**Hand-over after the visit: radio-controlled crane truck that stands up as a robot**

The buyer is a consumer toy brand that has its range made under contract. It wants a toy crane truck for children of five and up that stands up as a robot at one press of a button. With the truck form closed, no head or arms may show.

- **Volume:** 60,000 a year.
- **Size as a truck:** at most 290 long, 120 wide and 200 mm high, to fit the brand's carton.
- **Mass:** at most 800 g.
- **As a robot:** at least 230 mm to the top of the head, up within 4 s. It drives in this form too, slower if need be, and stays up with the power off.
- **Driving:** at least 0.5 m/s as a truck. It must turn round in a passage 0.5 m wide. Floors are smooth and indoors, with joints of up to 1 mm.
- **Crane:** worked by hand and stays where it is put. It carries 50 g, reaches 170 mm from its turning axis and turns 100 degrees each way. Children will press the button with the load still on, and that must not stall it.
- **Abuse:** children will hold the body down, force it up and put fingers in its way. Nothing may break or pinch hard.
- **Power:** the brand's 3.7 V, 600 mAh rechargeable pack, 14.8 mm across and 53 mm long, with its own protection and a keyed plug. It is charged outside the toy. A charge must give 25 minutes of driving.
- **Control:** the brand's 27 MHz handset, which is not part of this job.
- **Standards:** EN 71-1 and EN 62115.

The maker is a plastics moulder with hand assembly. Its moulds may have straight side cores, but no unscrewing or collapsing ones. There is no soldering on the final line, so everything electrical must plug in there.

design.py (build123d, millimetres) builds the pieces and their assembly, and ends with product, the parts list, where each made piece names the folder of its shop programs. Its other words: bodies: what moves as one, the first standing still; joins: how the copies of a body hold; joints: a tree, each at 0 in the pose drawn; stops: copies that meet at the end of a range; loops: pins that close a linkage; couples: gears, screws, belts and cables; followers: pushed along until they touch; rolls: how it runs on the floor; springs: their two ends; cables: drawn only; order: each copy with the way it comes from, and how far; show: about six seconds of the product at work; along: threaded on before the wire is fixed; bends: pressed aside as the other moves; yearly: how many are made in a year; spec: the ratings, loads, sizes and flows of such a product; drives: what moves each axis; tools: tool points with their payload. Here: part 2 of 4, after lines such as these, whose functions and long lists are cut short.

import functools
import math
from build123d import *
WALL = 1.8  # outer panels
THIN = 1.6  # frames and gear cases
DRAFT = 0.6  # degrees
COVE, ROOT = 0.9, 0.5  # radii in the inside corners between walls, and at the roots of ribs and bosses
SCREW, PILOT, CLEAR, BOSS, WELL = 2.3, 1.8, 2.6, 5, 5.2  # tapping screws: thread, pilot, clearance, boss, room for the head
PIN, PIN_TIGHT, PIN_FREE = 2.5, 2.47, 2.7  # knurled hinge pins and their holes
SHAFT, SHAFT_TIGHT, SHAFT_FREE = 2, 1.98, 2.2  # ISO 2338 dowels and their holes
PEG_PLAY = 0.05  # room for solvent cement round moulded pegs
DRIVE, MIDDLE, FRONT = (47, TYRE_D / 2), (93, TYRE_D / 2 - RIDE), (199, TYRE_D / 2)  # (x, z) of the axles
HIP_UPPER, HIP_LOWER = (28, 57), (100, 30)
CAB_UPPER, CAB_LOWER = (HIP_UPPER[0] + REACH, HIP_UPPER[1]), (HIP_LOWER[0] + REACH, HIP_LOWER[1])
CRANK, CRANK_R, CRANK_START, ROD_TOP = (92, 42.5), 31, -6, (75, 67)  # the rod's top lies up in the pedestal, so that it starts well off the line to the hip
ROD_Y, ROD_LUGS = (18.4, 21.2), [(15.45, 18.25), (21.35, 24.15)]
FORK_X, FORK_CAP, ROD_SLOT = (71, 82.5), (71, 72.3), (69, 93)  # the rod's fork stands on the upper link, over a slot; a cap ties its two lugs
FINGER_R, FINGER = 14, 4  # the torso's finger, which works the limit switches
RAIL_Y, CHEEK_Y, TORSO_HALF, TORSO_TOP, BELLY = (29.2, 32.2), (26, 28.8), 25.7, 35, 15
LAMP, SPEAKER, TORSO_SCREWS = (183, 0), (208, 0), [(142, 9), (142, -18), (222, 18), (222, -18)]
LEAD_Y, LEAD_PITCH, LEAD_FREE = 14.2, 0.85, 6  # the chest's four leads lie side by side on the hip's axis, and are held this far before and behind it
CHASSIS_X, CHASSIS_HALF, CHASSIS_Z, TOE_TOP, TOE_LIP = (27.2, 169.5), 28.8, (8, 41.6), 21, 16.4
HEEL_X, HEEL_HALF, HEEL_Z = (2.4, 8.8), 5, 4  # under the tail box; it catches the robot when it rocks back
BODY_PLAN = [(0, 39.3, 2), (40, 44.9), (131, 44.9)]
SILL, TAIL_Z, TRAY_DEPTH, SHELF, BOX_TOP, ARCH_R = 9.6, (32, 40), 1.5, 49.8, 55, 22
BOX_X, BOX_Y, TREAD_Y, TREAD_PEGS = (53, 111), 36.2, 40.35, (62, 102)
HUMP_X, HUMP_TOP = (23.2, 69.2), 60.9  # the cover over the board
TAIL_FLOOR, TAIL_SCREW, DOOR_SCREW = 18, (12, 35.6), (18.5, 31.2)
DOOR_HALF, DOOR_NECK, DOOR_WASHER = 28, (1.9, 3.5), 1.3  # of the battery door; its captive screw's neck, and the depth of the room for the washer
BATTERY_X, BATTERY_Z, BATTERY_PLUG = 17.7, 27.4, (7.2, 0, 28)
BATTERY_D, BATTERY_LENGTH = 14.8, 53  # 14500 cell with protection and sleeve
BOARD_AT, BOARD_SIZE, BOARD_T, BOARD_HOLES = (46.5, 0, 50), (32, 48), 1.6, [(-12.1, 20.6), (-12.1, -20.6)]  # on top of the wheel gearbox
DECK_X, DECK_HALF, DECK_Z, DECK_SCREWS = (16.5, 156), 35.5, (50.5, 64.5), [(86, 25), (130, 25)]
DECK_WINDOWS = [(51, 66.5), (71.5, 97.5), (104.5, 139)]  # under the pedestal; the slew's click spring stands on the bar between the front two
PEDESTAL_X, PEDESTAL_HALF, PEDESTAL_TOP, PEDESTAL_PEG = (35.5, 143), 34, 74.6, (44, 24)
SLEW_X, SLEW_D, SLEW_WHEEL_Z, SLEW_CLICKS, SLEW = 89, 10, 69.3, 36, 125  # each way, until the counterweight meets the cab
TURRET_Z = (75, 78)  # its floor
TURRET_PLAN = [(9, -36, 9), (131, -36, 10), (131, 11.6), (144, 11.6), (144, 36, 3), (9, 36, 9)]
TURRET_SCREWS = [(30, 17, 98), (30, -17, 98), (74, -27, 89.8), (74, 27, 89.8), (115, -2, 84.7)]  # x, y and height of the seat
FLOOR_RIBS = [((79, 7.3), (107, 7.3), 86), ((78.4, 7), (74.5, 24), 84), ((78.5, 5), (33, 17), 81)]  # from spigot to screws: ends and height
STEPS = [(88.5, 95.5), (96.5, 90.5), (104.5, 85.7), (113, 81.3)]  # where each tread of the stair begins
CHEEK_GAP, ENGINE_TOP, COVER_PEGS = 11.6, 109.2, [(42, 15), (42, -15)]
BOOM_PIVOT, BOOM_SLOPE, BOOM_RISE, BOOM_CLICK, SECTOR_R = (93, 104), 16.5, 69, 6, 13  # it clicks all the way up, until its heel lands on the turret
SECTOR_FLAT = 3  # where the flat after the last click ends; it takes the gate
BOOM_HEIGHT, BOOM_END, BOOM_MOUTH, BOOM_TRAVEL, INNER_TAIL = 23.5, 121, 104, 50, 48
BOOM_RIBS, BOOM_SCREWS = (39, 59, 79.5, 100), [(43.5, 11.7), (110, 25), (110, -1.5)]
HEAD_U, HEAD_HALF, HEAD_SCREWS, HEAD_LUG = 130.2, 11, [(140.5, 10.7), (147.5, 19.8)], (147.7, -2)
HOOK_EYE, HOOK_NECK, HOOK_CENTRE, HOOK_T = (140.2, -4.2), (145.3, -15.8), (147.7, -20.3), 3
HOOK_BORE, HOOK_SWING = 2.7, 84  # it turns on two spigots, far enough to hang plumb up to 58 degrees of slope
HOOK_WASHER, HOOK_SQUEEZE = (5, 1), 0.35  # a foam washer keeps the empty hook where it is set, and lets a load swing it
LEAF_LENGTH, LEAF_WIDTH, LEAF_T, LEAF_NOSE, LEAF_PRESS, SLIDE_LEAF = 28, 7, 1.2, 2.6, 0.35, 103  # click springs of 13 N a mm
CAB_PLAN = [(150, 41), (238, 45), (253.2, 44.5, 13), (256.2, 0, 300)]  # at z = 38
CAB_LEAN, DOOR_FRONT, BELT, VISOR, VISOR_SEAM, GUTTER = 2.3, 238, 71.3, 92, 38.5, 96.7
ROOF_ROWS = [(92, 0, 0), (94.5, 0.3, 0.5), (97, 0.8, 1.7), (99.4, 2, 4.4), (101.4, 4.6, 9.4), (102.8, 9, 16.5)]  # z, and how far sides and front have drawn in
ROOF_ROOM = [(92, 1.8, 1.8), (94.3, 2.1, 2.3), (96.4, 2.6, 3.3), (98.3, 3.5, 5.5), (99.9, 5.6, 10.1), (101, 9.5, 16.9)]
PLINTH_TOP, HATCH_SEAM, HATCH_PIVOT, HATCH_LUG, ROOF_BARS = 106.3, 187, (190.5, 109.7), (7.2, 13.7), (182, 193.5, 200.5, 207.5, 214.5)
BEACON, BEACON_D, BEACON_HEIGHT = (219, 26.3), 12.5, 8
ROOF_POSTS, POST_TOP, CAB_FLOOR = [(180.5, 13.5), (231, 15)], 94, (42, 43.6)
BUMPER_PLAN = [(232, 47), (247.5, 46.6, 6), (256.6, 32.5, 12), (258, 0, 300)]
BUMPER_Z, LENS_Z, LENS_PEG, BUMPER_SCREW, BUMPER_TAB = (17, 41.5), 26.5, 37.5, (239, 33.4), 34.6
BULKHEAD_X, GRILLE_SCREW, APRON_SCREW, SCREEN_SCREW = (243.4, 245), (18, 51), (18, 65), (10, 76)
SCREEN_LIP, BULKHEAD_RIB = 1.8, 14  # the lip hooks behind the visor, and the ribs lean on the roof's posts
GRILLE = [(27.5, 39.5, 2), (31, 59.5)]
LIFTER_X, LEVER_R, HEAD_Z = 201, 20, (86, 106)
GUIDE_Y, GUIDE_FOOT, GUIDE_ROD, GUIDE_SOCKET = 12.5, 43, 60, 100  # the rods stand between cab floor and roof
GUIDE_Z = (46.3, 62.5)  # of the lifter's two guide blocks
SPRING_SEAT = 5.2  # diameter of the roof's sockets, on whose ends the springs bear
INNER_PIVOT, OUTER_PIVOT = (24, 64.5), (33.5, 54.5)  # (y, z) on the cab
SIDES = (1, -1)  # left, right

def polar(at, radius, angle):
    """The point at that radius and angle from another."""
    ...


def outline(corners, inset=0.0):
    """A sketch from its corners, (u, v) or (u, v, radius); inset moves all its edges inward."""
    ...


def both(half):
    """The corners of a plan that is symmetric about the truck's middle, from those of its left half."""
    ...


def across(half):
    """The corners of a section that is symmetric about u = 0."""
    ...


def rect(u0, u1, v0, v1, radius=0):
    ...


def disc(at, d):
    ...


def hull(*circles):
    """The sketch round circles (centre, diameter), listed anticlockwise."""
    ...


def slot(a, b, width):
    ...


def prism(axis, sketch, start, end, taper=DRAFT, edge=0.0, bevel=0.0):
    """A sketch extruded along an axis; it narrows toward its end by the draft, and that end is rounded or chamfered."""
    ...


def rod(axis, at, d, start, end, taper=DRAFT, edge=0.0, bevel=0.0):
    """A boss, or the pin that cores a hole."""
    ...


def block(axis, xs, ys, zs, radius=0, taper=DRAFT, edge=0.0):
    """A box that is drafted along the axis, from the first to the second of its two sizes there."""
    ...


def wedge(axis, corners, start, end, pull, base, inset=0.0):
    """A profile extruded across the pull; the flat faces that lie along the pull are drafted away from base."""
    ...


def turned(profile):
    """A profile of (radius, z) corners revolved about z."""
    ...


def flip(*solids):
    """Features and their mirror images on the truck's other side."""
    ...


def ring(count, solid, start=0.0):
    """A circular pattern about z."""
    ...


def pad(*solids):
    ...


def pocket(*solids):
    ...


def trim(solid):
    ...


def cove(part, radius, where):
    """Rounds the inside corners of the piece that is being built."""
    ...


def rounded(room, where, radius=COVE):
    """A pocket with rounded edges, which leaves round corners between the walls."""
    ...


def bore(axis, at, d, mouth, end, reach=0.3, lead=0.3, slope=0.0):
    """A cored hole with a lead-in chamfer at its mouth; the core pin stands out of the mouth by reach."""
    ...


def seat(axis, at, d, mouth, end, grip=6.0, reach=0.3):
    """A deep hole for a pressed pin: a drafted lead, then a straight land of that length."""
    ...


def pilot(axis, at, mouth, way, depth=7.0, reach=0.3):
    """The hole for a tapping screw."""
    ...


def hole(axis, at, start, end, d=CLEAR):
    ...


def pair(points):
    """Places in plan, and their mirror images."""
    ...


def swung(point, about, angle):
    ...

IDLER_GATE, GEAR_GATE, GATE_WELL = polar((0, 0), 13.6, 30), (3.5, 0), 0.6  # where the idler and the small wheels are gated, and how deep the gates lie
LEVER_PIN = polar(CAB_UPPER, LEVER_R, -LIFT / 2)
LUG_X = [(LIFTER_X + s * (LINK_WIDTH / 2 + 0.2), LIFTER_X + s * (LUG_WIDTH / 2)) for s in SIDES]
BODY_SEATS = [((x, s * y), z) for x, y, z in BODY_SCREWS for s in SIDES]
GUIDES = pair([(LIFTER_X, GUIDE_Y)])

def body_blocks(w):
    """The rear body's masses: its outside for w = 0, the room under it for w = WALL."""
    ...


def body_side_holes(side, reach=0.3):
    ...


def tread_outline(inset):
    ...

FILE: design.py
def make_rear_body():
    top, tray, middle = CHASSIS_Z[1], TAIL_Z[1] - TRAY_DEPTH, sum(BOX_X) / 2
    arches = [(-5, 5), (-5, TAIL_Z[0]), (22.8, TAIL_Z[0]), (23.5, 19), (DRIVE[0] - ARCH_R, 19), (DRIVE[0] - ARCH_R + 0.4, 41.6, ARCH_R - 0.5), (MIDDLE[0] + ARCH_R - 1.4, 41.6, ARCH_R - 1.5), (MIDDLE[0] + ARCH_R - 0.5, 15.5, 3), (MIDDLE[0] + ARCH_R + 6, SILL), (MIDDLE[0] + ARCH_R + 6.2, 5)]
    lip = prism("y", outline([(DRIVE[0] - ARCH_R - 1.8, 19), (DRIVE[0] - ARCH_R - 1.4, 43.3, ARCH_R + 1), (DRIVE[0] + 1, 43.3), (DRIVE[0] + 1, 19)]), -50, 50, 0)
    tray_plan, (nose, side) = both([(1.8, 37.6), (32, 41.8), (32, 33), (19.2, 33)]), BODY_PLAN[-1]
    under, *rooms, hump = body_blocks(WALL)
    with BuildPart() as part:
        pad(*body_blocks(0), lip & block("z", (20, 60), (0.1 - side, side - 0.1), (SILL, 50)) & prism("z", outline(both(BODY_PLAN), -3), SILL, 50))  # the lip of the rear wheel arch
        cove(part, ROOT, lambda p: abs(p.Z - SHELF) < 0.01 and abs(p.Y) < BOX_Y + 1 or p.X < BOX_X[0] + 1 and TAIL_Z[1] - 0.1 < p.Z < 45 and abs(p.Y) < 40)
        pocket(rounded(under, lambda p: p.Z > SILL + 1 and not (34.8 < p.X < BOX_X[0] + 3 and p.Z < SHELF - 2)), *(rounded(room, lambda p: p.Z > 45) for room in rooms), hump)
        pocket(prism("y", outline(arches), -50, 50, 0), block("z", (HUMP_X[1] + 0.3, 140), (-29.3, 29.3), (5, 62), taper=-DRAFT), block("z", (66, 72), (-25.6, 25.6), (45, SHELF - 0.4)),
               prism("z", outline(tray_plan), TAIL_Z[1] + 0.1, tray, edge=ROOT),
               *flip(prism("z", tread_outline(0), BOX_TOP + 0.1, BOX_TOP - 2), hole("y", (middle, BOX_TOP + 0.2), 42, 46, 4.2)))
        pad(*(rib for x in [3.7 + 2.4 * k for k in range(12)] for rib in (block("z", (x - 0.55, x + 0.55), (-45, 45), (tray - 0.2, tray + 0.9)) & prism("z", outline(tray_plan, -0.3), tray - 1, tray + 2, 0)).solids()))  # tread plate
        pad(*flip(prism("z", outline([(MIDDLE[0] + ARCH_R + 6, side - WALL), (nose - WALL, side - WALL), (nose - WALL, 38), (nose + 10, 38, 1.5), (nose + 10, side, 1.5), (MIDDLE[0] + ARCH_R + 6, side)]), SILL, SILL - 1.9, 10)))
        pocket(block("z", (nose + 0.1, nose + 12), (-50, 50), (SILL + 1, SILL - 0.4)))  # the sill runs on under the locker
        pad(*flip(block("z", (19.2, 21), (27, 30), (tray - 0.2, SHELF - 0.1))))  # these stop the deck just past the end of its stroke
        pad(*flip(block("z", (21, 27.5), (24.8, 31), (SHELF - 0.5, top), 1), rod("z", BODY_SEATS[2][0], BOSS + 0.2, 36, TOE_TOP) & body_blocks(0.9)[0], rod("z", TAIL_SCREW, BOSS + 0.2, tray - 0.5, 30),
                  block("z", (24.2, 32), (24.6, 27.6), (HUMP_TOP - 1.2, SHELF - 1)), block("z", (24.3, 31.8), (23.2, 25), (HUMP_TOP - 1.2, HIP_UPPER[1] - 4)),
                  block("z", (21.1, 22.4), (30.3, 41.2), (tray - 0.5, TAIL_Z[0])), block("z", (21.3, 29), (29.9, 31.1), (SHELF - 0.5, TAIL_Z[0])),
                  block("z", (DRIVE[0] - 3.9, DRIVE[0] + 3.9), (27.2, 28.9), (SHELF - 0.5, DRIVE[1] + 4))),
            *flip(block("z", (14, 19.5), (15.3, 16.7), (tray - 0.5, BATTERY_Z + BATTERY_D / 2 + 0.1)), block("z", (14, 19.5), (26.8, 28.2), (tray - 0.5, 30.5))))  # these keep the cell down and end it
        pocket(*(pilot("z", at, z, 1) for at, z in BODY_SEATS), *(pilot("z", at, 30, 1) for at in pair([TAIL_SCREW])),
               *(hole("z", at, BOX_TOP - 5, BOX_TOP, 2) for at in pair([(x, TREAD_Y) for x in TREAD_PEGS])), *body_side_holes(1), *body_side_holes(-1))
    return part.part


def make_fender_tread():
    """About its middle, so that it serves both sides."""
    half, width = (BOX_X[1] - BOX_X[0]) / 2 - 1.8, 2.55
    with BuildPart() as part:
        pad(block("z", (-half, half), (-width, width), (0, 1.2)))
        pad(*(block("z", (x - 0.6, x + 0.6), (0.2 - width, width - 0.2), (1, 2.3)) for x in [s * (4.2 + 2.6 * k) for k in range(9) for s in SIDES]),
            prism("y", outline([(-1.9, 0.4), (1.9, 0.4), (1.7, 3.2, 1.5), (-1.7, 3.2, 1.5)]), 0.1 - width, width - 0.1, 0),
            *(rod("z", (x - sum(BOX_X) / 2, 0), 2 - PEG_PLAY, 0.2, -2.4, 0, bevel=0.3) for x in TREAD_PEGS))
    return part.part


def battery_opening(grow):
    return rect(BATTERY_X - 7.6 - grow, BATTERY_X + 7.6 + grow, -27.2 - grow, 27.2 + grow)


def make_tail_box():
    plan = both([(0.8, 38.9), (22.5, 41.9), (22.5, 29.4), (26.9, 29.4)])
    side = [(0.8, 33), (2.2, 30.5), (7, TAIL_FLOOR, 1.5), (30, TAIL_FLOOR), (30.2, 40), (0.7, 40)]
    heel = lambda w: block("z", (HEEL_X[0] + w, HEEL_X[1] - w), (w - HEEL_HALF, HEEL_HALF - w), (TAIL_Z[0], HEEL_Z + w), 2 - w, edge=1.5 * (w == 0))
    insert = TAIL_FLOOR + DOOR_WASHER
    with BuildPart() as part:
        pad(prism("z", outline(plan), TAIL_Z[0], 10) & prism("y", outline(side), -50, 50, 0), heel(0))
        pocket(prism("z", outline(plan, 1.4), TAIL_Z[0], 10) & prism("y", outline(side, THIN), -50, 50, 0), heel(1.4),
               block("z", (HEEL_X[0] + 3, HEEL_X[1] + 1), (1.25 - HEEL_HALF, HEEL_HALF - 1.25), (TAIL_Z[0], TAIL_FLOOR + THIN)))  # the heel's front wall ends square, level with the floor
        pad(*(rod("z", at, 7.8, TAIL_FLOOR + 0.5, 30) for at in pair([TAIL_SCREW])), rod("z", DOOR_SCREW, 7.2, TAIL_FLOOR + 0.5, TAIL_FLOOR + 8.5), prism("z", slot(DOOR_SCREW, TAIL_SCREW, 3.6), TAIL_FLOOR + 0.5, TAIL_FLOOR + 8),
            *flip(block("z", (2.5, 9.3), (HEEL_HALF - 1.2, HEEL_HALF + 0.6), (TAIL_FLOOR + 0.5, 31)) & prism("y", outline(side, 0.5), -50, 50, 0)))  # the plug lies on these, behind the cell
        pocket(prism("z", battery_opening(0), TAIL_FLOOR - 1, TAIL_FLOOR + 3, 0), *(rod("z", at, WELL + 0.2, TAIL_FLOOR, 30 - THIN) for at in pair([TAIL_SCREW])),
               *(hole("z", at, 25, 31) for at in pair([TAIL_SCREW])),
               rod("z", DOOR_SCREW, 5.2, TAIL_FLOOR, insert), bore("z", DOOR_SCREW, 3.5, insert, insert + 4, lead=0.2), rod("z", DOOR_SCREW, 2.8, insert + 3, insert + 5.8),  # for an M2.5 heat-set insert
               block("z", (BATTERY_PLUG[0] - 2.1, 12), (-7.7, 7.7), (32, BATTERY_PLUG[2])))
    return part.part


def make_battery_door():
    rear, front, half, (x, y) = BATTERY_X - 8.5, BATTERY_X + 8.5, DOOR_HALF, DOOR_SCREW
    with BuildPart() as part:
        pad(prism("z", outline([(rear, -half), (front, -half), (front, half), (x + 3.3, half), (x + 3.3, y + 3.5, 3), (x - 3.3, y + 3.5, 3), (x - 3.3, half), (rear, half)]), TAIL_FLOOR, TAIL_FLOOR - THIN, 10))
        pad(prism("x", outline([(-27, TAIL_FLOOR - 0.5), (-25, TAIL_FLOOR - 0.5), (-25.1, TAIL_FLOOR + 2.9), (-29.5, TAIL_FLOOR + 2.9), (-29.5, TAIL_FLOOR + THIN + 0.1), (-27, TAIL_FLOOR + THIN + 0.1)]), 10.5, 14, 0),  # the tab hooks over the floor
            *(block("z", (BATTERY_X - 7.3, BATTERY_X + 7.3), (v - 0.7, v + 0.7), (TAIL_FLOOR - 0.5, TAIL_FLOOR + 5.5)) for v in (-16, 16)))
        pocket(hole("z", DOOR_SCREW, 10, 20, 2.8), hole("y", (BATTERY_X, BATTERY_Z), -20, 20, BATTERY_D + 0.05), block("z", (8, 14.4), (-30, -27), (10, TAIL_FLOOR + 1), taper=0))
    return part.part


def make_board():
    with BuildPart() as part:
        with BuildSketch():
            Rectangle(*BOARD_SIZE)
            with Locations(*BOARD_HOLES):
                Circle(1.35, mode=Mode.SUBTRACT)
        extrude(amount=BOARD_T)
    return part.part


# ---------------------------------------------------------------- the two long links
def torso_side_holes(side, reach=0.3):
    return [bore("y", at, PIN_TIGHT, side * (TORSO_HALF - 0.05), side * 20.5, reach) for at in (HIP_LOWER, CAB_LOWER)]


def make_torso():
    (hip, z), chest, top, duct = HIP_LOWER, CAB_LOWER[0], TORSO_TOP, HIP_LOWER[0] + LEAD_FREE
    side = [(hip + 9, top), (hip - 4.1, z + 3.8, 3.9), (hip - 3.95, z - 3.8, 3.9), (hip + 9, z - 5), (163.5, z - 5), (172.5, BELLY, 3), (224, BELLY, 3), (235, z - 5), (chest + 4.8, z - 5, 4.8), (chest + 5, top, 4.9)]
    room = [(135.6, top + 1), (135.8, z - 3.3), (164.3, z - 3.3), (173.3, BELLY + WALL), (223.4, BELLY + WALL), (233.2, z - 4.2), (233.4, top + 1)]
    with BuildPart() as part:
        pad(wedge("y", side, -TORSO_HALF, TORSO_HALF, "-Z", top))
        pocket(rounded(wedge("y", room, WALL - TORSO_HALF, TORSO_HALF - WALL, "-Z", top), lambda p: p.Z < z - 3), *(block("z", xs, (-21.5, 21.5), (20, top + 1)) for xs in ((90, 134), (235, 250))),
               block("z", (133, 137), (LEAD_Y - 0.6, 18), (top + 1, z - 0.6)))  # the leads leave by this notch
        pad(block("z", (duct, 134.5), (LEAD_Y - 1.8, LEAD_Y - 0.6), (z + 1.9, z - 1.9)),  # and run to the hip in a duct, whose floors and bridges take turns
            *(block("z", (duct + 0.1 + 5.8 * k, duct + 5.1 + 5.8 * k), (LEAD_Y - 1.6, 22), (z + 1.9, z + 0.6) if k % 2 else (z - 0.6, z - 1.9)) for k in range(5)))
        pad(wedge("x", [(-23, top), (-21.2, top), (-21, z + FINGER / 2), (-13, z + FINGER / 2), (-13, z - FINGER / 2), (-23, z - FINGER / 2)], hip + FINGER_R - FINGER / 2, hip + FINGER_R + FINGER / 2, "-Z", top),
            rod("z", SPEAKER, 30, BELLY + 1, BELLY + 4.4), rod("z", LAMP, 21, BELLY + 1, BELLY - 1.2, 20),
            *(rod("z", at, BOSS + 0.2, BELLY, top) & prism("y", outline([(c[0], c[1] + 0.9) for c in side]), -30, 30, 0) for at in TORSO_SCREWS),
            *flip(*(block("z", (x, x + 3.6), (14.5, 22.5), (BELLY + 0.3, BELLY - 0.9), 0.8, 15) for x in range(175, 218, 7))))  # ribs of the robot's waist
        cove(part, ROOT, lambda p: abs(p.Z - room[1][1]) < 0.01 and p.X > 137)
        pocket(rod("z", SPEAKER, 27.2, BELLY + 5, BELLY + WALL), hole("z", LAMP, 10, 20, 17), *(pilot("z", at, top, -1) for at in TORSO_SCREWS), *torso_side_holes(1), *torso_side_holes(-1),
               *(prism("z", slot((SPEAKER[0] + 3.4 * k, -reach), (SPEAKER[0] + 3.4 * k, reach), 1.6), 10, 18, 0) for k, reach in zip(range(-2, 3), (6.5, 9, 10, 9, 6.5))))
    return part.part


def make_torso_back():
    top = TORSO_TOP
    with BuildPart() as part:
        pad(block("z", (134, 235), (-TORSO_HALF, TORSO_HALF), (top, top + THIN), 1.5, edge=0.8), rod("z", SPEAKER, 9, top + 0.2, BELLY + WALL + 5.5),  # the post clamps the speaker
            *flip(block("z", (150, 215), (22.3, 23.7), (top + 0.2, top - 2))))
        pocket(rod("z", SPEAKER, 6, top + THIN, BELLY + WALL + 7), *(hole("z", at, top - 1, top + 3) for at in TORSO_SCREWS))
    return part.part


def make_chest_lens():
    """Cemented into the belly from inside; its two sockets hold the LEDs."""
    with BuildPart() as part:
        pad(rod("z", (0, 0), 17 - PEG_PLAY, 0, -4.4, edge=2), rod("z", (0, 0), 19.5, 0, 1.2))
        pocket(rod("z", (0, 0), 14, 1.2, -2.9))
        pad(*(rod("z", (s * 3.2, 0), 5.2, -3, 3) for s in SIDES))
        pocket(*(bore("z", (s * 3.2, 0), 3 + PEG_PLAY, 3, -2.4, lead=0.2) for s in SIDES))
    return part.part


def link_side_holes(side, reach=0.3):
    holes = [bore("y", at, PIN_FREE, side * (RAIL_Y[1] - 0.05), side * 28.5, reach) for at in (HIP_UPPER, CAB_UPPER)]
    if side > 0:
        holes += [bore("y", ROD_TOP, PIN_TIGHT, ROD_LUGS[0][1] - 0.05, ROD_LUGS[0][0] - 0.6, lead=0.1), bore("y", ROD_TOP, PIN_FREE, ROD_LUGS[1][1] - 0.05, ROD_Y[0], reach),
                  bore("y", LEVER_PIN, PIN_TIGHT, 6.85, -7.5, reach)]
    return holes


def make_upper_link():
    top = DECK_Z[1] - WALL
    (hip, z), chest, r = HIP_UPPER, CAB_UPPER[0], top - HIP_UPPER[1]
    rail = [(hip - r, top, r - 0.15), (hip - r + 0.2, z - r, r - 0.15), (chest + r - 0.2, z - r, r - 0.15), (chest + r, top, r - 0.15)]
    tongue = [(146, top - 0.5), (146.2, 53), (chest - 2, 52), (LEVER_PIN[0] + 0.6, LEVER_PIN[1] - 4.2, 2.6), (LEVER_PIN[0] + 4.2, LEVER_PIN[1] + 0.6, 2.6), (chest + 1, top - 1.2, 8)]
    (inboard, near), (far, outboard) = ROD_LUGS
    fork = [(FORK_X[0], top - 0.2), (FORK_X[0] + 1, FORK_CAP[1], ROOT), (FORK_X[1] - 1, FORK_CAP[1], ROOT), (FORK_X[1], top - 0.2)]  # its ends lean for the mould's shut-off
    with BuildPart() as part:
        pad(*flip(wedge("y", rail, *RAIL_Y, "-Z", top), wedge("y", tongue, 4.3, 7, "-Z", top)), block("z", (70.3, 153), (-30, 30), (top, top - THIN)), block("z", (150.6, 152.8), (-30, 30), (top - 0.5, 52)),
            wedge("y", fork, inboard, outboard, "+Z", top))
        cove(part, ROOT, lambda p: abs(p.Z - top) < 0.01 and abs(p.Y - near) < 7 and p.X < ROD_SLOT[1])
        cove(part, COVE, lambda p: abs(p.Z - top + THIN) < 0.01 and 100 < p.X < 152)
        pocket(block("z", ROD_SLOT, (near - 0.1, far + 0.1), (top - 2, FORK_CAP[0]), 1, edge=ROOT))
        pocket(*(hole("z", at, 58, 64) for at in pair(DECK_SCREWS)), *link_side_holes(1), *link_side_holes(-1))
    return part.part


# ---------------------------------------------------------------- deck and crane
def make_deck():
    (rear, front), (bottom, top) = DECK_X, DECK_Z
    with BuildPart() as part:
        pad(block("z", DECK_X, (-DECK_HALF, DECK_HALF), DECK_Z, 0.8, edge=0.5))
        pocket(block("z", (rear - 2, front - WALL), (WALL - DECK_HALF, DECK_HALF - WALL), (bottom, top - WALL), 1.3, edge=COVE),
               *flip(block("z", (150, 158), (RAIL_Y[0] - 0.4, RAIL_Y[1] + 0.4), (bottom, top - WALL))), block("z", (150, 158), (-7.5, 7.5), (bottom, top - WALL)),
               *(hole("z", at, 60, 66) for at in pair(DECK_SCREWS)), *(hole("z", at, 60, 66, 3.1) for at in pair([PEDESTAL_PEG])),
               *(block("z", xs, (-21, 21), (top - 3, top + 1), 3) for xs in DECK_WINDOWS),
               block("z", (ROD_SLOT[0] + 0.5, FORK_X[1] + 0.6), (ROD_LUGS[0][0] - 0.8, ROD_LUGS[1][1] + 1.5), (top - 3, top + 1), 0.5),  # the rod's fork with its pin comes up through this
               block("z", (FORK_X[1] - 1, ROD_SLOT[1]), (ROD_Y[0], ROD_Y[1] + 0.7), (top - 3, top + 1), 0.5))  # and the rod through this
    return part.part


def make_pedestal():
    (rear, front), bottom, top, axis = PEDESTAL_X, DECK_Z[1], PEDESTAL_TOP, (SLEW_X, 0)
    side = [(rear - 5, bottom - 5), (rear - 5, top), (front - 4.5, top, 8), (front + 0.5, bottom + 2), (front + 0.6, bottom - 5)]
    plan = both([(rear, PEDESTAL_HALF, 1.5), (front, PEDESTAL_HALF, 4)])
    leaf_back = SLEW_X + 9.7 - LEAF_PRESS + LEAF_NOSE
    with BuildPart() as part:
        pad(prism("z", outline(plan), bottom, top + 1) & prism("y", outline(side), -40, 40, 0))
        pocket(rounded(prism("z", outline(plan, 2.3), bottom, top) & prism("y", outline(side, WALL), -40, 40, 0), lambda p: p.Z > bottom + 1))
        pocket(*flip(*(block("z", (43 + 21.6 * k, 63.2 + 21.6 * k), (PEDESTAL_HALF - 1, 36), (top + 0.1, 68.6)) for k in range(4))),  # side panels
               prism("y", outline([(front - 7.5, top + 0.1), (front - 1.6, 68.6), (front + 2, 68.6), (front + 2, top + 0.1)]), -18, 18, 0) - prism("y", outline(side, 0.7), -40, 40, 0))
        pad(rod("z", axis, SLEW_D + 3.6, top - 0.5, SLEW_WHEEL_Z + 0.2), turned([(21, top - 0.2), (23, top - 0.2), (22.8, TURRET_Z[0]), (21.2, TURRET_Z[0])]).moved(Pos(*axis)),
            *(rod("z", at, BOSS + 0.2, top - 0.5, bottom) for at in pair(DECK_SCREWS)), *(rod("z", at, 4.4, top - 0.5, bottom) for at in pair([PEDESTAL_PEG])),
            *(rod("z", at, 3, bottom + 0.2, bottom - 1.6, bevel=0.3) for at in pair([PEDESTAL_PEG])),
            *flip(block("z", (leaf_back - LEAF_T - 1.4, leaf_back + 1.4), (LEAF_LENGTH / 2 - 2, LEAF_LENGTH / 2 + 1.5), (top - 0.5, bottom + 0.3))))
        pocket(rod("z", axis, SLEW_D + 0.3, top + 0.1, 68), *(pilot("z", at, bottom, 1) for at in pair(DECK_SCREWS)),
               block("z", (leaf_back - LEAF_T - 0.05, leaf_back + 0.05), (-LEAF_LENGTH / 2 - 0.15, LEAF_LENGTH / 2 + 0.15), (bottom, bottom + LEAF_WIDTH + 0.1)))
    return part.part


def make_click_leaf():
    """The detent spring of slew, boom and slide: it lies on its ends, and its nose presses into a notch."""
    half, t = LEAF_LENGTH / 2, LEAF_T
    with BuildPart() as part:
        pad(prism("z", outline(across([(half, 0), (half, t), (LEAF_NOSE + 0.15 - t, t, 1.2), (0, LEAF_NOSE + 0.15, 0.4)])), 0, LEAF_WIDTH, 0.5))
    return part.part


def slew_key(grow):
    return rect(-3.6 - grow, 3.6 + grow, -2.6 - grow, 2.6 + grow, 0.5)


def make_slew_wheel():
    with BuildPart() as part:
        pad(prism("z", outline([polar((0, 0), 9.7 + 0.3 * (k % 2), 180 * k / SLEW_CLICKS) for k in range(2 * SLEW_CLICKS)]), 0, -2.6, 0))
        pocket(prism("z", slew_key(0.05), 0, -1.1), hole("z", (0, 0), 1, -4),
               prism("z", slew_key(0.05) & rect(-5, 5, -1.5, 1.5), -1, -1.1 - GATE_WELL))  # room for the gate's vestige on the end of the turret's spigot
    return part.part


def make_turret_floor():
    (bottom, top), axis, (x, z) = TURRET_Z, (SLEW_X, 0), BOOM_PIVOT
    seat = z - SECTOR_R + 0.6 + LEAF_PRESS - LEAF_NOSE
    with BuildPart() as part:
        pad(prism("z", outline(TURRET_PLAN, -0.9), top, bottom, 20))
        pocket(prism("z", outline(TURRET_PLAN, 2), top, bottom + WALL, edge=COVE))
        pad(rod("z", axis, SLEW_D + 0.1, bottom + 0.2, SLEW_WHEEL_Z), prism("z", slew_key(0).moved(Pos(*axis)), SLEW_WHEEL_Z + 0.2, SLEW_WHEEL_Z - 1.1),
            *(rod("z", (u, v), 8.2, bottom + 1, high) for u, v, high in TURRET_SCREWS),
            *(block("z", (x + s * 12, x + s * 15.5), (-8.6, 8.6), (bottom + 1, seat + 1.5)) for s in SIDES),  # the boom's two click springs lie on these
            *flip(*(prism("z", slot(*ends, 1.6), bottom + 1, high) for *ends, high in FLOOR_RIBS)), prism("z", slot((x - 14, 0), (111.5, 0), 1.6), bottom + 1, 83),
            block("z", (112, 127), (17.5, 30.5), (bottom + 1, 88), 2, 2, 1.2), block("z", (109.5, 112.5), (17.7, 30.3), (bottom + 1, 100), 1, 0.8, 0.5),  # the operator's seat
            block("z", (134.6, 140.4), (25.4, 31.2), (bottom + 1, 91), 1.5), rod("z", (137.8, 28.5), 3, 90, 99, 1, 1))  # and his lever
        cove(part, ROOT, lambda p: abs(p.Z - bottom - WALL) < 0.01 and p.X < 120 and p.Y < 15 + 20 * (p.X < 109))
        pocket(pilot("z", axis, SLEW_WHEEL_Z - 1.1, 1, 7.3),
               *(rod("z", (u, v), WELL + 0.4, bottom, high - THIN) for u, v, high in TURRET_SCREWS), *(hole("z", (u, v), high - 3, high + 1) for u, v, high in TURRET_SCREWS),
               block("z", (x - LEAF_LENGTH / 2 - 0.1, x + LEAF_LENGTH / 2 + 0.1), (-LEAF_WIDTH - 0.15, LEAF_WIDTH + 0.15), (seat + 2, seat)),
               block("z", (113.5, 125.3), (19.2, 28.8), (bottom, 86.3), 1.5, 2, COVE), block("z", (136.1, 138.9), (26.9, 29.7), (bottom, 88.5)))
    return part.part


def turret_blocks(w):
    """The turret's masses: its outside for w = 0, the room in it for w = WALL."""
    base, gap, tail = TURRET_Z[1], CHEEK_GAP, TURRET_PLAN[0][0]
    plan = prism("z", outline(TURRET_PLAN, w), base, 125)
    shoulder = [Pos(0, 0, z - w) * outline([(x0, -y, r), (x1, -y, 2.5), (x1, y, 2.5), (x0, y, r)], w).outer_wire() for z, x0, x1, y, r in ((98.6, 9.8, 63, 35, 8.6), (103, 13.2, 62.7, 29.4, 7), (105.6, 20, 62.5, 24.6, 5))]
    stairs = [(60, 70), (60, 100), *(c for (x, z), above in zip(STEPS, (100, *(z for _, z in STEPS))) for c in ((x, above), (x, z))), (135, STEPS[-1][1]), (135, 70)]
    cheek = [(56, 70), (57, 107.5, 2), (72, 115.3, 8), (102, 115.6, 5), (109.6, 103, 6), (110.2, 70)]
    nose = [(70, 70), (70.3, 96.4), (116, 96.4, 22), (130.6, 87, 3), (131.4, 70)]
    cab = [(86, 70), (86.8, 120, 3), (130, 120, 5), (138.6, 109, 20), (143.5, 94, 12), (144.4, 70)]
    across_y = lambda corners, y0, y1: wedge("y", corners, y0, y1, "+Z", base, w)
    cabin = rounded(across_y(cab, gap + w, 36 - w), lambda p: p.Z > base) if w else across_y(cab, gap, 40)
    return [prism("z", outline([(tail, -36, 9), (88.4, -36, 4), (88.4, 36, 4), (tail, 36, 9)], w), base, 101 - w, edge=3.2 - w),
            Solid.make_loft(shoulder), block("z", (24.5 + w, 58 - w), (w - 23, 23 - w), (103 - w, ENGINE_TOP - w), 2.5, 12, edge=COVE * bool(w)), plan & cabin,
            plan & across_y(stairs, -40, -15), plan & across_y(nose, w - 19, gap + 4),
            prism("z", rect(50, 120, w - 19.2, 19.2 - w), base, 125) & prism("y", outline(cheek, w), -25, 25, 0)]


def turret_side_cores(reach=0.3):
    """The cab's side windows, the engine's louvres, and the boom's pivot, whose pin goes in through the small window."""
    windows = [[(110, 88.5, 2), (124, 88.5, 3), (137.5, 92.5, 2), (139.8, 98, 6), (132, 114.5, 3), (110, 114.5, 2)], [(90, 100, 1.5), (104, 94, 1.5), (104, 112, 1.5), (90, 112, 1.5)]]
    louvres = [prism("y", slot((x, z), (x + 12, z), 1.4), 35.1, 37 + reach, 0) for x in (24, 39, 54) for z in (86, 89, 92, 95)]
    return [*(prism("y", outline(corners), 33, 37 + reach, 0) for corners in windows), *louvres, bore("y", BOOM_PIVOT, PIN_FREE, CHEEK_GAP + 2, -CHEEK_GAP - 3, 20)]


def turret_front_core(reach=0.3):
    return prism("x", rect(14.4, 32.6, 94, 115.5, 2), 129, 145 + reach, 0)

def make_turret_shell():
    base, gap = TURRET_Z[1], CHEEK_GAP
    valley = lambda w: wedge("y", [(59, 126), (59.3, 105.5), (72, 104), (77, 96.9), (125, 96.9), (125.3, 126)], -gap - w, gap + w, "-Z", 97, -w)  # between the cheeks
    rooms = [(room - valley(WALL)).solid() for room in turret_blocks(WALL)]  # the last three lie under stair, nose and cheeks
    with BuildPart() as part:
        pad(*turret_blocks(0))
        pad(prism("z", outline(TURRET_PLAN), base, 125) & wedge("y", [(84, base), (84, 100.8), (90.5, 100.8, 4), (121, 81, 3), (127, 81), (127, base)], -40, -34, "+Z", base),  # the stair's stringer
            wedge("y", [(105, 80.6), (105, 97.6), (110, 97.6), (130.3, 87), (130.5, 80.6)], -19.2, -16, "+Z", base),
            *(wedge("y", [(u, base), (u + 0.25, 97, 2), (v - 0.25, 97, 2), (v, base)], -36.9, -35, "+Z", base) for u, v in ((23, 67), (68.6, 88.6))))  # locker doors
        pocket(valley(0), *rooms[:-3], *(rounded(room, lambda p: p.Z > base + 0.5) for room in rooms[-3:]))
        pocket(block("z", (78, 107.5), (0.1 - gap, gap - 0.1), (98, 90)))  # the boom's foot goes through here
        pad(*(rod("z", (u, v), BOSS + 0.2, high + 10, high) for u, v, high in TURRET_SCREWS), block("z", (107.7, 109.4), (-gap - 1.5, gap + 1.5), (95.6, 91.4)))  # the rib backs the boom's stop
        pocket(*(pilot("z", (u, v), high, 1) for u, v, high in TURRET_SCREWS), *(hole("z", at, 104, 111, 2.4) for at in COVER_PEGS), *turret_side_cores(), turret_front_core(),
               *(block("z", (x - 2.5, x + 2.5), (-38, -36.1), (98, 95.4)) for x in (33, 55, 78)),  # the doors' hinges
               *(block("z", (x, x + 0.9), (-33, -20), (101.5, 100.6)) for x in range(66, 86, 3)),  # tread of the walkway and of the steps
               *(block("z", (x + 1.5, x + 10), (y, y + 0.9), (z + 0.5, z - 0.4)) for x, z in STEPS[:3] for y in range(-32, -20, 3)))
    return part.part


def make_engine_cover():
    z = ENGINE_TOP
    with BuildPart() as part:
        pad(block("z", (26, 56.8), (-21.6, 21.6), (z, z + 1.6), 1.5, 25), *(rod("z", at, 2.4 - PEG_PLAY, z + 0.2, z - 2.6, 0, bevel=0.3) for at in COVER_PEGS))
        pad(rod("z", (31.6, -13.5), 8.5, z + 1, z + 2.2, 20), wedge("y", [(29.2, z + 2), (29.4, z + 5.6, 1.5), (33.6, z + 6.8), (33.8, z + 2)], -15.3, -11.7, "+Z", z + 2))  # exhaust stub
        pad(*flip(block("z", (55, 60), (19.5, 22.8), (z, z + 1.2), 0.6, 20), block("z", (57.4, 60), (19.5, 22.8), (z, z - 2.6), 0.6, 8)))  # the corners turn down in front of the hood
        pocket(*(block("z", (42, 53), (y - 1.1, y + 1.1), (z + 1.7, z + 1), 0.5) for y in (-17, -12, -7, 2, 7, 12, 17)),
               *(block("z", (31, 36), (y - 1.1, y + 1.1), (z + 1.7, z + 1), 0.5) for y in (2, 7, 12, 17)), block("z", (25, 58), (-3, -2.2), (z + 1.7, z + 1.2)))
    return part.part


# The boom's pieces lie along x from the pivot, parted at y = 0.
def boom_section(inset):
    return outline([(0, inset), (9 - inset, 0.15 + inset, 4 - inset), (9 - inset, BOOM_HEIGHT - 0.15 - inset, 4 - inset), (0, BOOM_HEIGHT - inset)])


def boom_half(side):
    mid, ram = BOOM_HEIGHT / 2, -5.3
    foot = [(3, BOOM_HEIGHT, 3), (39, BOOM_HEIGHT + 0.1), (39, 0.6), (31, -0.6, 20), (15.5, -9.5, 1), (3, -12, 11), (-12, -8, 10), (-11.5, 6, 9), (-3, 14)]
    hoop = lambda height, u0, u1: prism("x", boom_section(-height), u0 - 1, u1 + 1, 0) & block("y", (u0, u1), (0, 12), (-5, 30))
    down = -90 - BOOM_SLOPE
    sector = [(0, 0)] + [polar((0, 0), SECTOR_R - 0.6 * (k % 2 == 0), down - k * BOOM_CLICK / 2) for k in range(-3, 2 * BOOM_RISE // BOOM_CLICK + 1)] + [(-SECTOR_R, SECTOR_FLAT)]
    barrel = [(0, 33), (4, 33), (4.1, 52.5), *(p for k in range(3) for p in ((4.8, 53 + 2.4 * k), (4.8, 54.2 + 2.4 * k), (4, 54.8 + 2.4 * k))), (4, 61.5), (2.8, 62), (2.8, 71), (0, 71)]
    with BuildPart() as part:
        pad(prism("x", boom_section(0), 35, BOOM_END - 1, 0), prism("y", outline(foot), 0, 10.3, edge=0.8), block("y", (35, BOOM_END - 0.5), (0, 10.8), (4.8, 18.6), taper=3))
        pad(*(hoop(0.55, u - 0.9, u + 0.9) for u in BOOM_RIBS), hoop(0.7, BOOM_END - 2.5, BOOM_END),
            prism("y", outline([(-1.5, 21), (-1.5, 26, 1.5), (26, 26.2, 6), (38, 23.2), (38, 21)]), 0, 7, edge=1),
            prism("y", outline([(43, 22), (46.5, 26.8, 2), (52, 26.8, 3), (58, 22)]), 0, 4, edge=1),
            *(prism("y", slot((15, v), (29, v), 2.4), 10, 11.1, edge=0.6) for v in (11.6, 16.4)), rod("y", (0, 0), 9, 10, CHEEK_GAP - 0.2),
            *(prism("y", outline([(u - 7, mid + (v - mid) * 0.75), (u - 2.5, v + math.copysign(3, v), 3), (u + 2.5, v + math.copysign(3, v), 3), (u + 7, mid + (v - mid) * 0.75)]), 0, 4 if side < 0 else 6.4, edge=0.8) for u, v in BOOM_SCREWS[1:]),
            prism("y", outline(sector), 0, LEAF_WIDTH))
        pad(Solid.revolve(Plane.XZ * outline([(u, r) for r, u in barrel]), -180, Axis.X).moved(Pos(0, 0, ram)), block("y", (33, 72), (0, 1.6), (ram, 1)),  # the dummy ram
            prism("y", outline([(70, 1), (70, -9.5, 2), (79, -9.5, 3), (81, 1)]), 0, 4.3, edge=0.8), rod("y", (74, ram), 4.6, 4, 5.3, edge=0.4),
            prism("y", outline([(20, -4), (24, -10.5, 3), (31, -11.5, 2), (41, -0.5), (41, 2), (24, 2)]), 0, 5.6, edge=0.6))
        pocket(prism("y", outline(foot, WALL), 0, 10.3 - WALL), prism("x", boom_section(THIN), 36, BOOM_MOUTH, 0), block("y", (36, BOOM_END - 3), (0, 9.2), (mid - 4.5, mid + 4.5)),
               prism("x", outline([(0, 2.8), (7.25, 2.9, 2.3), (7.25, 20.6, 2.3), (0, 20.7)]), BOOM_MOUTH - 1, BOOM_END + 1, 0),
               prism("y", outline([(23.5, -5.2), (25.5, -8.8), (30.3, -9.5), (37, -2), (30, -2.6)]), 5.7, 2.6, 5), block("y", (110, 118.5), (11, 10.2), (6.8, 16.6), taper=10))
        pad(rod("y", (0, 0), 6, 9, 0), rod("y", BOOM_SCREWS[0], 7.6 if side < 0 else BOSS, 9.6, 0))
        if side > 0:  # the slide's click spring lies on two seats
            pad(*(block("y", (SLIDE_LEAF + s * 12, SLIDE_LEAF + s * 15.5), (9.5, 6.9), (mid - 5, mid + 5)) for s in SIDES))
            pocket(block("y", (SLIDE_LEAF - LEAF_LENGTH / 2 - 0.1, SLIDE_LEAF + LEAF_LENGTH / 2 + 0.1), (6, 5.3 - LEAF_PRESS + LEAF_NOSE), (mid - LEAF_WIDTH / 2 - 0.1, mid + LEAF_WIDTH / 2 + 0.1)),
                   *(pilot("y", at, 0, 1, 5.5) for at in BOOM_SCREWS))
        else:
            pocket(*(rod("y", at, 4.9, 11, THIN) for at in BOOM_SCREWS), *(hole("y", at, -1, 3) for at in BOOM_SCREWS))
        pocket(*seat("y", (0, 0), PIN_TIGHT, CHEEK_GAP - 0.2, -0.1, 4.5))
        if side < 0:
            mirror(about=Plane.XZ, mode=Mode.REPLACE)
    return part.part


def make_left_boom_half():
    return boom_half(1)


def make_right_boom_half():
    return boom_half(-1)


def make_inner_boom_half():
    """About the boom's middle line, so that two of them close round each other."""
    collar = BOOM_END + 0.05
    with BuildPart() as part:
        pad(block("y", (INNER_TAIL, collar + 1), (0, 7), (-8.7, 8.7)) & prism("x", outline([(0, -9), (7, -8.6, 2.2), (7, 8.6, 2.2), (0, 9)]), 40, 130, 0),
            block("y", (INNER_TAIL + 0.1, BOOM_MOUTH - BOOM_TRAVEL), (0, 4.5), (-9.9, 9.9)),  # stop lugs
            prism("x", outline([(0, -11.3), (8.8, -11.1, 3), (8.8, 11.1, 3), (0, 11.3)]), collar, HEAD_U - 1, 0) & block("y", (collar, 135), (0, 10), (-12, 12)),
            block("y", (HEAD_U - 2.2, HEAD_U - 0.1), (0, 9.5), (-12.1, 12.1)) & prism("x", outline([(0, -12.1), (9.4, -11.9, 3.2), (9.4, 11.9, 3.2), (0, 12.1)]), 120, 135, 0),
            block("y", (HEAD_U - 1, HEAD_U + 3), (0, 4), (-6, 6)), block("y", (HEAD_U + WALL + 0.1, HEAD_U + 4), (0, 6), (-8, 8)))  # the head closes round this neck
        pocket(block("y", (INNER_TAIL - 1, collar), (7.5, 5.5), (-5.6, 5.6), taper=10, edge=ROOT), block("y", (collar - 1, HEAD_U - 2.2), (10, 7), (-6.2, 6.2), taper=20),
               block("y", (INNER_TAIL + THIN, HEAD_U - 2), (0, 4), (-7, 7), edge=THIN / 2), block("y", (collar + THIN, HEAD_U - 2), (0, 5.4), (-9.4, 9.4)),
               *(prism("z", outline([(u - 0.7, 5.6), (u, 5.3), (u + 0.7, 5.6)]), -4, 4, 0) for u in range(SLIDE_LEAF - BOOM_TRAVEL, SLIDE_LEAF + 1, 5)))
        pad(*(rod("y", (u, v), 4.6, 4.3, 0) for u in (58, 112) for v in (-3.6, 3.6)), *(rod("y", (u, 3.6), 2 - PEG_PLAY, 0.2, -3, 0, bevel=0.3) for u in (58, 112)))
        pocket(*(bore("y", (u, -3.6), 2, 0, 3.6) for u in (58, 112)))
    return part.part


def head_half(side):
    top_lug, mid, face = HEAD_SCREWS[1], BOOM_HEIGHT / 2, HEAD_HALF
    eye_seat = HOOK_T / 2 + (HOOK_WASHER[1] - HOOK_SQUEEZE if side > 0 else 0.03)
    plate = [(HEAD_U + 4.4, -5.5, 1), (151.9, -6.2, 3.6), (151.9, 0, 3), (147.7, 3.2, 2), (147.7, 14, 3), (151.6, 17.6, 3), (151.6, 23.4, 3.4), (147, 23.6, 1), (145.5, 24.8, 1), (HEAD_U + 4.4, 24.8, 1)]
    swing = hull((HOOK_EYE, 2.4), (swung(HOOK_NECK, HOOK_EYE, -HOOK_SWING), 2.4), (swung(HOOK_NECK, HOOK_EYE, -HOOK_SWING / 2), 2.4), (HOOK_NECK, 2.4))  # the slit for the hook's neck
    with BuildPart() as part:
        pad(prism("y", outline(plate), 0, face, bevel=0.3), prism("y", rect(HEAD_U, HEAD_U + 7, -4.9, 24.2, 2), 0, face - 1.4, edge=1.2),
            rod("y", (142.3, 21), 15.6, 0, 5.4, edge=0.8), rod("y", (140, 0), 18.6, 0, 5.2, edge=0.8),  # the two sheaves
            prism("y", outline([(134.6, -6), (136, -13.2, 1), (143, -13.2, 1), (146.8, -5)]), 0, 3, edge=0.6))
        pocket(prism("y", hull(((140, 21.8), 8), ((142, 22.6), 8.2)), 0, 3.3))
        pocket(prism("y", outline([(HEAD_U + WALL, -3.2), (137, -3.9), (144.2, -3.9), (144.4, 7), (146, 7.4), (146, 14.5), (143.6, 17.5), (143.6, 23), (HEAD_U + WALL, 22.4)]), 0, face - 3.2),
               block("y", (HEAD_U - 1, HEAD_U + 3), (0, 4.1), (mid - 6.1, mid + 6.1)), prism("y", outline([(146.2, -9), (156, -9), (156, 5.4), (146, 5.4)]), 0, face - 2.8),
               rod("y", HEAD_LUG, 5.4, face, face - 1.1, 45), rod("y", (HEAD_LUG[0] + 0.9, HEAD_LUG[1]), 4.6, face - 2.9, face - 2.1, 50),
               rod("y", HOOK_EYE, 6.5, 0, eye_seat + 0.07), prism("y", swing, 0, HOOK_T / 2 + 0.1, 0))
        pad(rod("y", HEAD_SCREWS[0], 7.6 if side < 0 else BOSS, face - 2, 0), rod("y", HOOK_EYE, HOOK_WASHER[0], face - 2.5, eye_seat), rod("y", HOOK_EYE, HOOK_BORE - 0.2, eye_seat + 0.4, 0, 0, bevel=0.2))
        if side > 0:
            pocket(*(pilot("y", at, 0, 1, 5.6) for at in HEAD_SCREWS), rod("y", top_lug, 5.4, face, face - 4, 10))
        else:
            pocket(*(rod("y", at, 5, face + 0.1, THIN) for at in HEAD_SCREWS), *(hole("y", at, -1, 3) for at in HEAD_SCREWS))
            mirror(about=Plane.XZ, mode=Mode.REPLACE)
    return part.part


def make_left_head_half():
    return head_half(1)


def make_right_head_half():
    return head_half(-1)


def make_hook():
    centre, radius, d = HOOK_CENTRE, 3.5, 2.2
    with BuildPart() as part:
        with BuildSketch(Plane.XZ):
            add(disc(centre, 2 * radius + d) - disc(centre, 2 * radius - d) - outline([centre, *(polar(centre, 9, a) for a in (100, 160, 205))]))
            add([slot(polar(centre, radius, 100), HOOK_NECK, d), slot(HOOK_NECK, HOOK_EYE, d), hull((polar(centre, radius, 205), d), (polar(centre, radius + 1.3, 172), 1.3)), disc(HOOK_EYE, 6.1)])
            add(disc(HOOK_EYE, HOOK_BORE), mode=Mode.SUBTRACT)
        extrude(amount=HOOK_T / 2, both=True)
        fillet(part.edges().filter_by(Plane.XZ), 0.5)
    return part.part


# ---------------------------------------------------------------- cab
@functools.cache
def cab_skin(inset):
    """The cab's sides and front, moved in by inset."""
    return prism("z", outline(both(CAB_PLAN), inset), 38, 98, CAB_LEAN)


def frame_side_holes(side, reach=0.3):
    return [bore("y", CAB_UPPER, PIN_TIGHT, side * CHEEK_Y[1], side * 25, reach), bore("y", CAB_LOWER, PIN_FREE, side * 28.5, side * 25.5, reach)]


def link_pin_holes(pivots, reach=0.3):
    return [bore("x", (y, z), PIN_FREE, LUG_X[0][1] - 0.1, LUG_X[1][1] - 0.5, reach) for y, z in pivots]


def frame_front_holes(reach=0.3):
    return link_pin_holes([(s * y, z) for y, z in (INNER_PIVOT, OUTER_PIVOT) for s in SIDES], reach)


def make_cab_frame():
    low, high = CAB_FLOOR
    section = across([(41.1, 52), (39, 102.2, 9)])
    hood = [(160.6, 52, 5), (162, 95, 1), (166.3, 95.5), (166.8, 102.3), (168.4, 102.3), (168.5, 93), (166.2, 52)]
    cheek = [(162, 53.5), (163, 94.2), (168.45, 94.2), (176, 62), (186, high), (243, high), (243.2, 38), (CAB_LOWER[0] + 5.8, 32, 4), (CAB_LOWER[0] + 2.5, 11.5, 3), (CAB_LOWER[0] - 6, SILL, 2), (235, 30, 4), (228, 37.5), (180, 37.5), (174, 45)]
    (iy, iz), (oy, oz) = INNER_PIVOT, OUTER_PIVOT
    lug = [(17, high - 0.3), (iy - 3, iz + 3.2, 2.8), (iy + 2, iz + 3.2, 2.8), (oy + 3.2, oz + 1.4, 2.8), (oy + 2.4, oz - 3.6, 2.8), (29.2, high + 2), (29, high - 0.3)]
    floor = both([(176, 19), (186.3, 19), (186.3, 27), (234, 27), (236, 36, 2), (242.8, 36, 2)])
    with BuildPart() as part:
        pad(prism("x", outline(section), 155, 175, 0) & prism("y", outline(hood), -50, 50, 0))  # the cab's black rear wall
        pocket(prism("x", outline(across([(39.35, 51), (37.6, 95)])), 155, 175, 0) & prism("y", outline([(162.2, 48), (163.6, 93.6), (180, 93.6), (180, 48)]), -50, 50, 0),
               block("z", (158, 166), (-7.6, 7.6), (50, 64.5)), *flip(block("z", (158, 166), (CHEEK_Y[1], RAIL_Y[1] + 0.7), (50, 63.6))))
        pad(*flip(wedge("y", cheek, *CHEEK_Y, "-Z", CAB_UPPER[1]), *(wedge("x", lug, *xs, "+Z", high) for xs in LUG_X), rod("z", BUMPER_SCREW, BOSS, low + 0.2, BUMPER_TAB)),
            prism("z", outline(floor), high, low), *(rod("z", at, 8.8, low + 0.2, POST_TOP) for at in pair(ROOF_POSTS)), *(rod("z", at, 6, low + 0.2, GUIDE_Z[0] - 0.4) for at in GUIDES))
        cove(part, ROOT, lambda p: p.Z > 95 or p.X < 164 and p.Z > 70 and not CHEEK_Y[1] < abs(p.Y) < 30)  # in the rear wall
        cove(part, ROOT, lambda p: abs(p.Z - high) < 0.01 and abs(p.Y) < 25 or abs(p.Z - low) < 0.01 and abs(p.Y) < 27)  # on and under the floor
        pocket(block("z", (170, LIFTER_X + 2), (-8.2, 8.2), (low - 1, high + 1), taper=0), *(rod("z", at, WELL + 1, low, POST_TOP - THIN) for at in pair(ROOF_POSTS)),
               *(hole("z", at, POST_TOP - 3, POST_TOP + 1) for at in pair(ROOF_POSTS)), *(bore("z", at, PIN_TIGHT, GUIDE_Z[0] - 0.4, GUIDE_FOOT) for at in GUIDES),
               *(pilot("z", at, BUMPER_TAB, 1) for at in pair([BUMPER_SCREW])), *frame_side_holes(1), *frame_side_holes(-1), *frame_front_holes())
    return part.part


def roof_loft(rows):
    return Solid.make_loft([Pos(0, 0, z) * outline(both([(160, 39.5 - side), (249.3 - front, 43.4 - side - front * 0.045, 12.5), (252 - front, 0, 180)])).outer_wire() for z, side, front in rows])


def spine_top():
    return [(178, 113, 2), (196, 113.7, 110), (224, 107.6)]


def spine(w):
    """The raised middle of the roof, whose front part is the hatch."""
    section = across([(23.4, 94), (17, 114.5)])
    solid = prism("y", outline([(171.5, 95), *spine_top(), (224.3, 95)], w), -30, 30, 0) & prism("x", outline(section, w), 160, 230, 0)
    return solid.solid()


def roof_bars(xs):
    skin = prism("y", outline([(171.5, 95), *spine_top(), (224.3, 95)], -0.6), -30, 30, 0)
    return [(prism("z", slot((x, -10), (x, 10), 3.6), 108, 116, 5) & skin) - spine(0.8) for x in xs]


def hatch_hole(d, mouth, end, reach=0.3):
    return bore("y", HATCH_PIVOT, d, mouth, end, reach, 0.2)


def make_roof():
    x, z = HATCH_PIVOT
    plinth = lambda w: prism("z", outline(both([(185.3 + w, 34 - w, 4), (235.5 - w, 35.5 - w, 7)])), 100.6 - w, PLINTH_TOP - w, 28, COVE if w else 1.5)
    rear = block("z", (165, HATCH_SEAM), (-30, 30), (101.4, 120))
    under_skin = prism("y", outline([(170, 90), (170, 113), (228, 113), (235.5, 99), (235.5, 90)]), -30, 30, 0)
    with BuildPart() as part:
        pad(roof_loft(ROOF_ROWS), plinth(0), spine(0) & rear, *roof_bars(ROOF_BARS[:1]))
        cove(part, ROOT, lambda p: 102 < p.Z < 103 and p.X < HATCH_SEAM - 1)
        cove(part, ROOT, lambda p: 103 < p.Z < 104.5 and abs(p.X - HATCH_SEAM) < 0.1)
        pocket(roof_loft(ROOF_ROOM), plinth(WALL), rounded(spine(THIN) & block("z", (165, HATCH_SEAM - 1.4), (-30, 30), (99, 120)), lambda p: p.Z > 100 and p.X > HATCH_SEAM - 2))
        pocket(prism("y", outline([(150, 90), (150, 120), (169.8, 120), (168.8, GUTTER), (234.1, GUTTER), (237.2, 90)]), -50, 50, 0),
               block("z", (194.5, 220.5), (-16.6, 16.6), (110, 100), 2))  # the head rises through this
        pad(wedge("y", [(x - 2.5, PLINTH_TOP - 0.3), (x - 2.4, z + 2.6, 2.3), (x + 2.4, z + 2.6, 2.3), (x + 2.5, PLINTH_TOP - 0.3)], *HATCH_LUG, "+Z", PLINTH_TOP),
            *flip(prism("z", slot(GUIDES[0], (LIFTER_X, 17.5), SPRING_SEAT + 0.1), PLINTH_TOP - 0.2, PLINTH_TOP - 1.6), rod("z", GUIDES[0], SPRING_SEAT, PLINTH_TOP - 1, GUIDE_SOCKET)),  # sockets of the guide rods
            *(rod("z", at, BOSS + 0.2, top, POST_TOP) & under_skin for (u, v), top in zip(ROOF_POSTS, (111.8, 104.8)) for at in pair([(u, v)])))
        pocket(*flip(block("x", (252, 239), (VISOR_SEAM - 0.35, VISOR_SEAM + 0.35), (VISOR - 1, 103), taper=0) - roof_loft([(z - 0.25, side + 0.3, front + 0.3) for z, side, front in ROOF_ROWS])))
        pocket(hatch_hole(SHAFT_TIGHT, HATCH_LUG[1], 6), *(pilot("z", at, POST_TOP, 1, 8) for at in pair(ROOF_POSTS)), *(hole("z", at, 100, 108) for at in pair([BEACON])),
               *(bore("z", at, PIN + 0.1, GUIDE_SOCKET, GUIDE_FOOT + GUIDE_ROD + 0.3, lead=0.2) for at in GUIDES))
    return part.part


def make_hatch():
    (x, z), bottom = HATCH_PIVOT, PLINTH_TOP
    knuckle = [(x - 4, bottom - 1), (x - 3.9, z), (x - 2.25, z), (x - 2.2, z + 2.2, 2.1), (x + 3, z + 2.2), (x + 3.2, bottom - 1)]
    notch = [(x - 4, bottom - 1), (x - 3.9, z + 5), (x + 2.9, z + 5), (x + 3.1, bottom - 1)]  # for the roof's lug
    with BuildPart() as part:
        pad(spine(0) & prism("y", outline([(x - 3.3, bottom + 0.1, 3.2), (x - 3.3, z + 3.2, 3.2), (x + 0.5, z + 3.2), (x + 3, 114.4), (230, 114.4), (230, bottom), (x + 4, bottom)]), -30, 30, 0), *roof_bars(ROOF_BARS[1:]))
        pocket(spine(1.4) & prism("z", outline(both([(x + 2.5, 13.9), (x + 4, 13.9), (x + 4, 30), (221.2, 30)])), bottom - 1, 116),
               wedge("y", knuckle, -13.7, 2.4, "+Z", bottom), wedge("y", notch, HATCH_LUG[0] - 0.25, HATCH_LUG[1] + 0.25, "+Z", bottom), hatch_hole(SHAFT_FREE, 20, 2))
        pocket(*flip(prism("z", outline([(197, 21), (215, 21), (213, 25), (197, 25)]), 116, 108, 0) - spine(0.4)))
    return part.part


def make_beacon():
    r = BEACON_D / 2
    with BuildPart() as part:
        pad(rod("z", (0, 0), BEACON_D, 0, BEACON_HEIGHT, 4, 1.6))
        pad(*ring(24, wedge("y", [(r - 0.8, 0), (r + 0.25, 0), (r - 0.2, 6), (r - 0.9, 6.2)], -0.45, 0.45, "+Z", 0)))
        pocket(rod("z", (0, 0), 9.2, 0, BEACON_HEIGHT - WALL, 3) - rod("z", (0, 0), BOSS + 0.2, BEACON_HEIGHT, -1), pilot("z", (0, 0), 0, 1, BEACON_HEIGHT - WALL))
    return part.part


def make_windscreen():
    rows = [(70, 43.1, 251.4), (96, 42.1, 246.9)]  # z, half width, x of the corner
    glass = lambda w: Solid.make_loft([Pos(0, 0, z) * outline(both([(228, y + 0.1), (x, y - 0.6, 12), (x + 2.8, 0, 300)]), w).outer_wire() for z, y, x in rows], True)
    screws = [(s * SCREEN_SCREW[0], SCREEN_SCREW[1]) for s in SIDES]
    with BuildPart() as part:
        pad((glass(0) - glass(WALL)) & prism("y", outline([(DOOR_FRONT + 0.5, BELT + 0.1), (260, BELT + 0.35), (260, VISOR - 0.35), (236.5, VISOR - 0.1)]), -50, 50, 0))
        pad(*(rod("x", at, BOSS + 0.2, 253, BULKHEAD_X[1]) & glass(0.9) for at in screws), (glass(0.45) - glass(WALL)) & block("x", (244, 252), (-26, 26), (VISOR - 1, VISOR + SCREEN_LIP)))
        pocket(*(pilot("x", at, BULKHEAD_X[1], 1, 5.45) for at in screws))
    return part.part


def make_cab_front():
    rear = DOOR_FRONT + 0.5
    screws = [(s * APRON_SCREW[0], APRON_SCREW[1]) for s in SIDES]
    with BuildPart() as part:
        pad(cab_skin(0), *flip(cab_skin(-1.2) & prism("x", outline([(36, 45.5), (50, 45.5), (50, 62), (38.8, 62, 2.5)]), rear, 260)),  # corner deflectors
            *flip(cab_skin(-0.5) & block("x", (rear, 260), (29, 50), (40, 44.6))))
        trim(block("x", (rear, 262), (-50, 50), (42, BELT)))
        pocket(cab_skin(WALL), block("x", (262, 230), (-50, 50), (66.6, 67.6), taper=0) - cab_skin(0.5), prism("x", outline(across([(27.3, 38), (31.2, 59.7)])), 246, 262, 0),
               *flip(prism("x", slot((31, 59.3), (34.4, 67), 0.7), 246, 262, 0) - cab_skin(0.4)))  # seams
        pad(*(rod("x", at, BOSS + 0.2, 256, BULKHEAD_X[1]) & cab_skin(0.9) for at in screws))
        pocket(*(pilot("x", at, BULKHEAD_X[1], 1) for at in screws))
    return part.part


def make_grille():
    z = GRILLE_SCREW[1]
    screws = [(s * GRILLE_SCREW[0], z) for s in SIDES]
    panels = [across([(22, z + 2.3, 3), (25, 58.6)]), across([(20, 42.4, 3), (23, z - 2.3)])]
    mesh = [(2.2 * k + 1.1 * (row % 2), v) for row, v in enumerate((43.6, 45.5, 47.4, 54.4, 56.2, 57.8)) for k in range(-9, 10 - row % 2)]
    with BuildPart() as part:
        pad((cab_skin(-0.4) - cab_skin(2.2)) & prism("x", outline(across(GRILLE)), 248, 260))
        pocket(*(prism("x", outline(p), 260, 250) - cab_skin(0.4) for p in panels), *flip(*(block("x", (260, 250), (24.5, 33), (v - 0.3, v + 0.3), taper=0) - cab_skin(0) for v in (47, 56))))
        pocket(*(Compound([prism("x", rect(y - 0.6, y + 0.6, v - 0.5, v + 0.5), 260, 250, 0) for y, v in mesh if math.dist((y, v), (0, z)) > 8.2]) - cab_skin(0.9)).solids())
        pad(rod("x", (0, z), 14.6, 253.7, 256.9, 5, 0.5), *(rod("x", at, BOSS + 0.2, 253.5, BULKHEAD_X[1]) for at in screws))
        pocket(rod("x", (0, z), 11.3, 257, 256.1, 15), *(pilot("x", at, BULKHEAD_X[1], 1) for at in screws))
    return part.part


@functools.cache
def bumper_skin(inset):
    """Widest at the lamps, and rolled over above and below."""
    plan = outline(both(BUMPER_PLAN), inset)
    return prism("z", plan, LENS_Z, BUMPER_Z[1] + 0.7 - inset, 1.5, 4.4 - inset).fuse(prism("z", plan, LENS_Z, BUMPER_Z[0] - 0.7 + inset, 1.5, 4.4 - inset))


def lens_window(inset):
    return block("x", (246 + inset, 262), (33 + inset, 52), (LENS_Z - 4.4 + inset, LENS_Z + 4.4 - inset), 1.5)


def bumper_tab_holes(reach=0.3):
    return [hole("z", at, BUMPER_TAB + 0.5, BUMPER_TAB - 2 - reach) for at in pair([BUMPER_SCREW])]
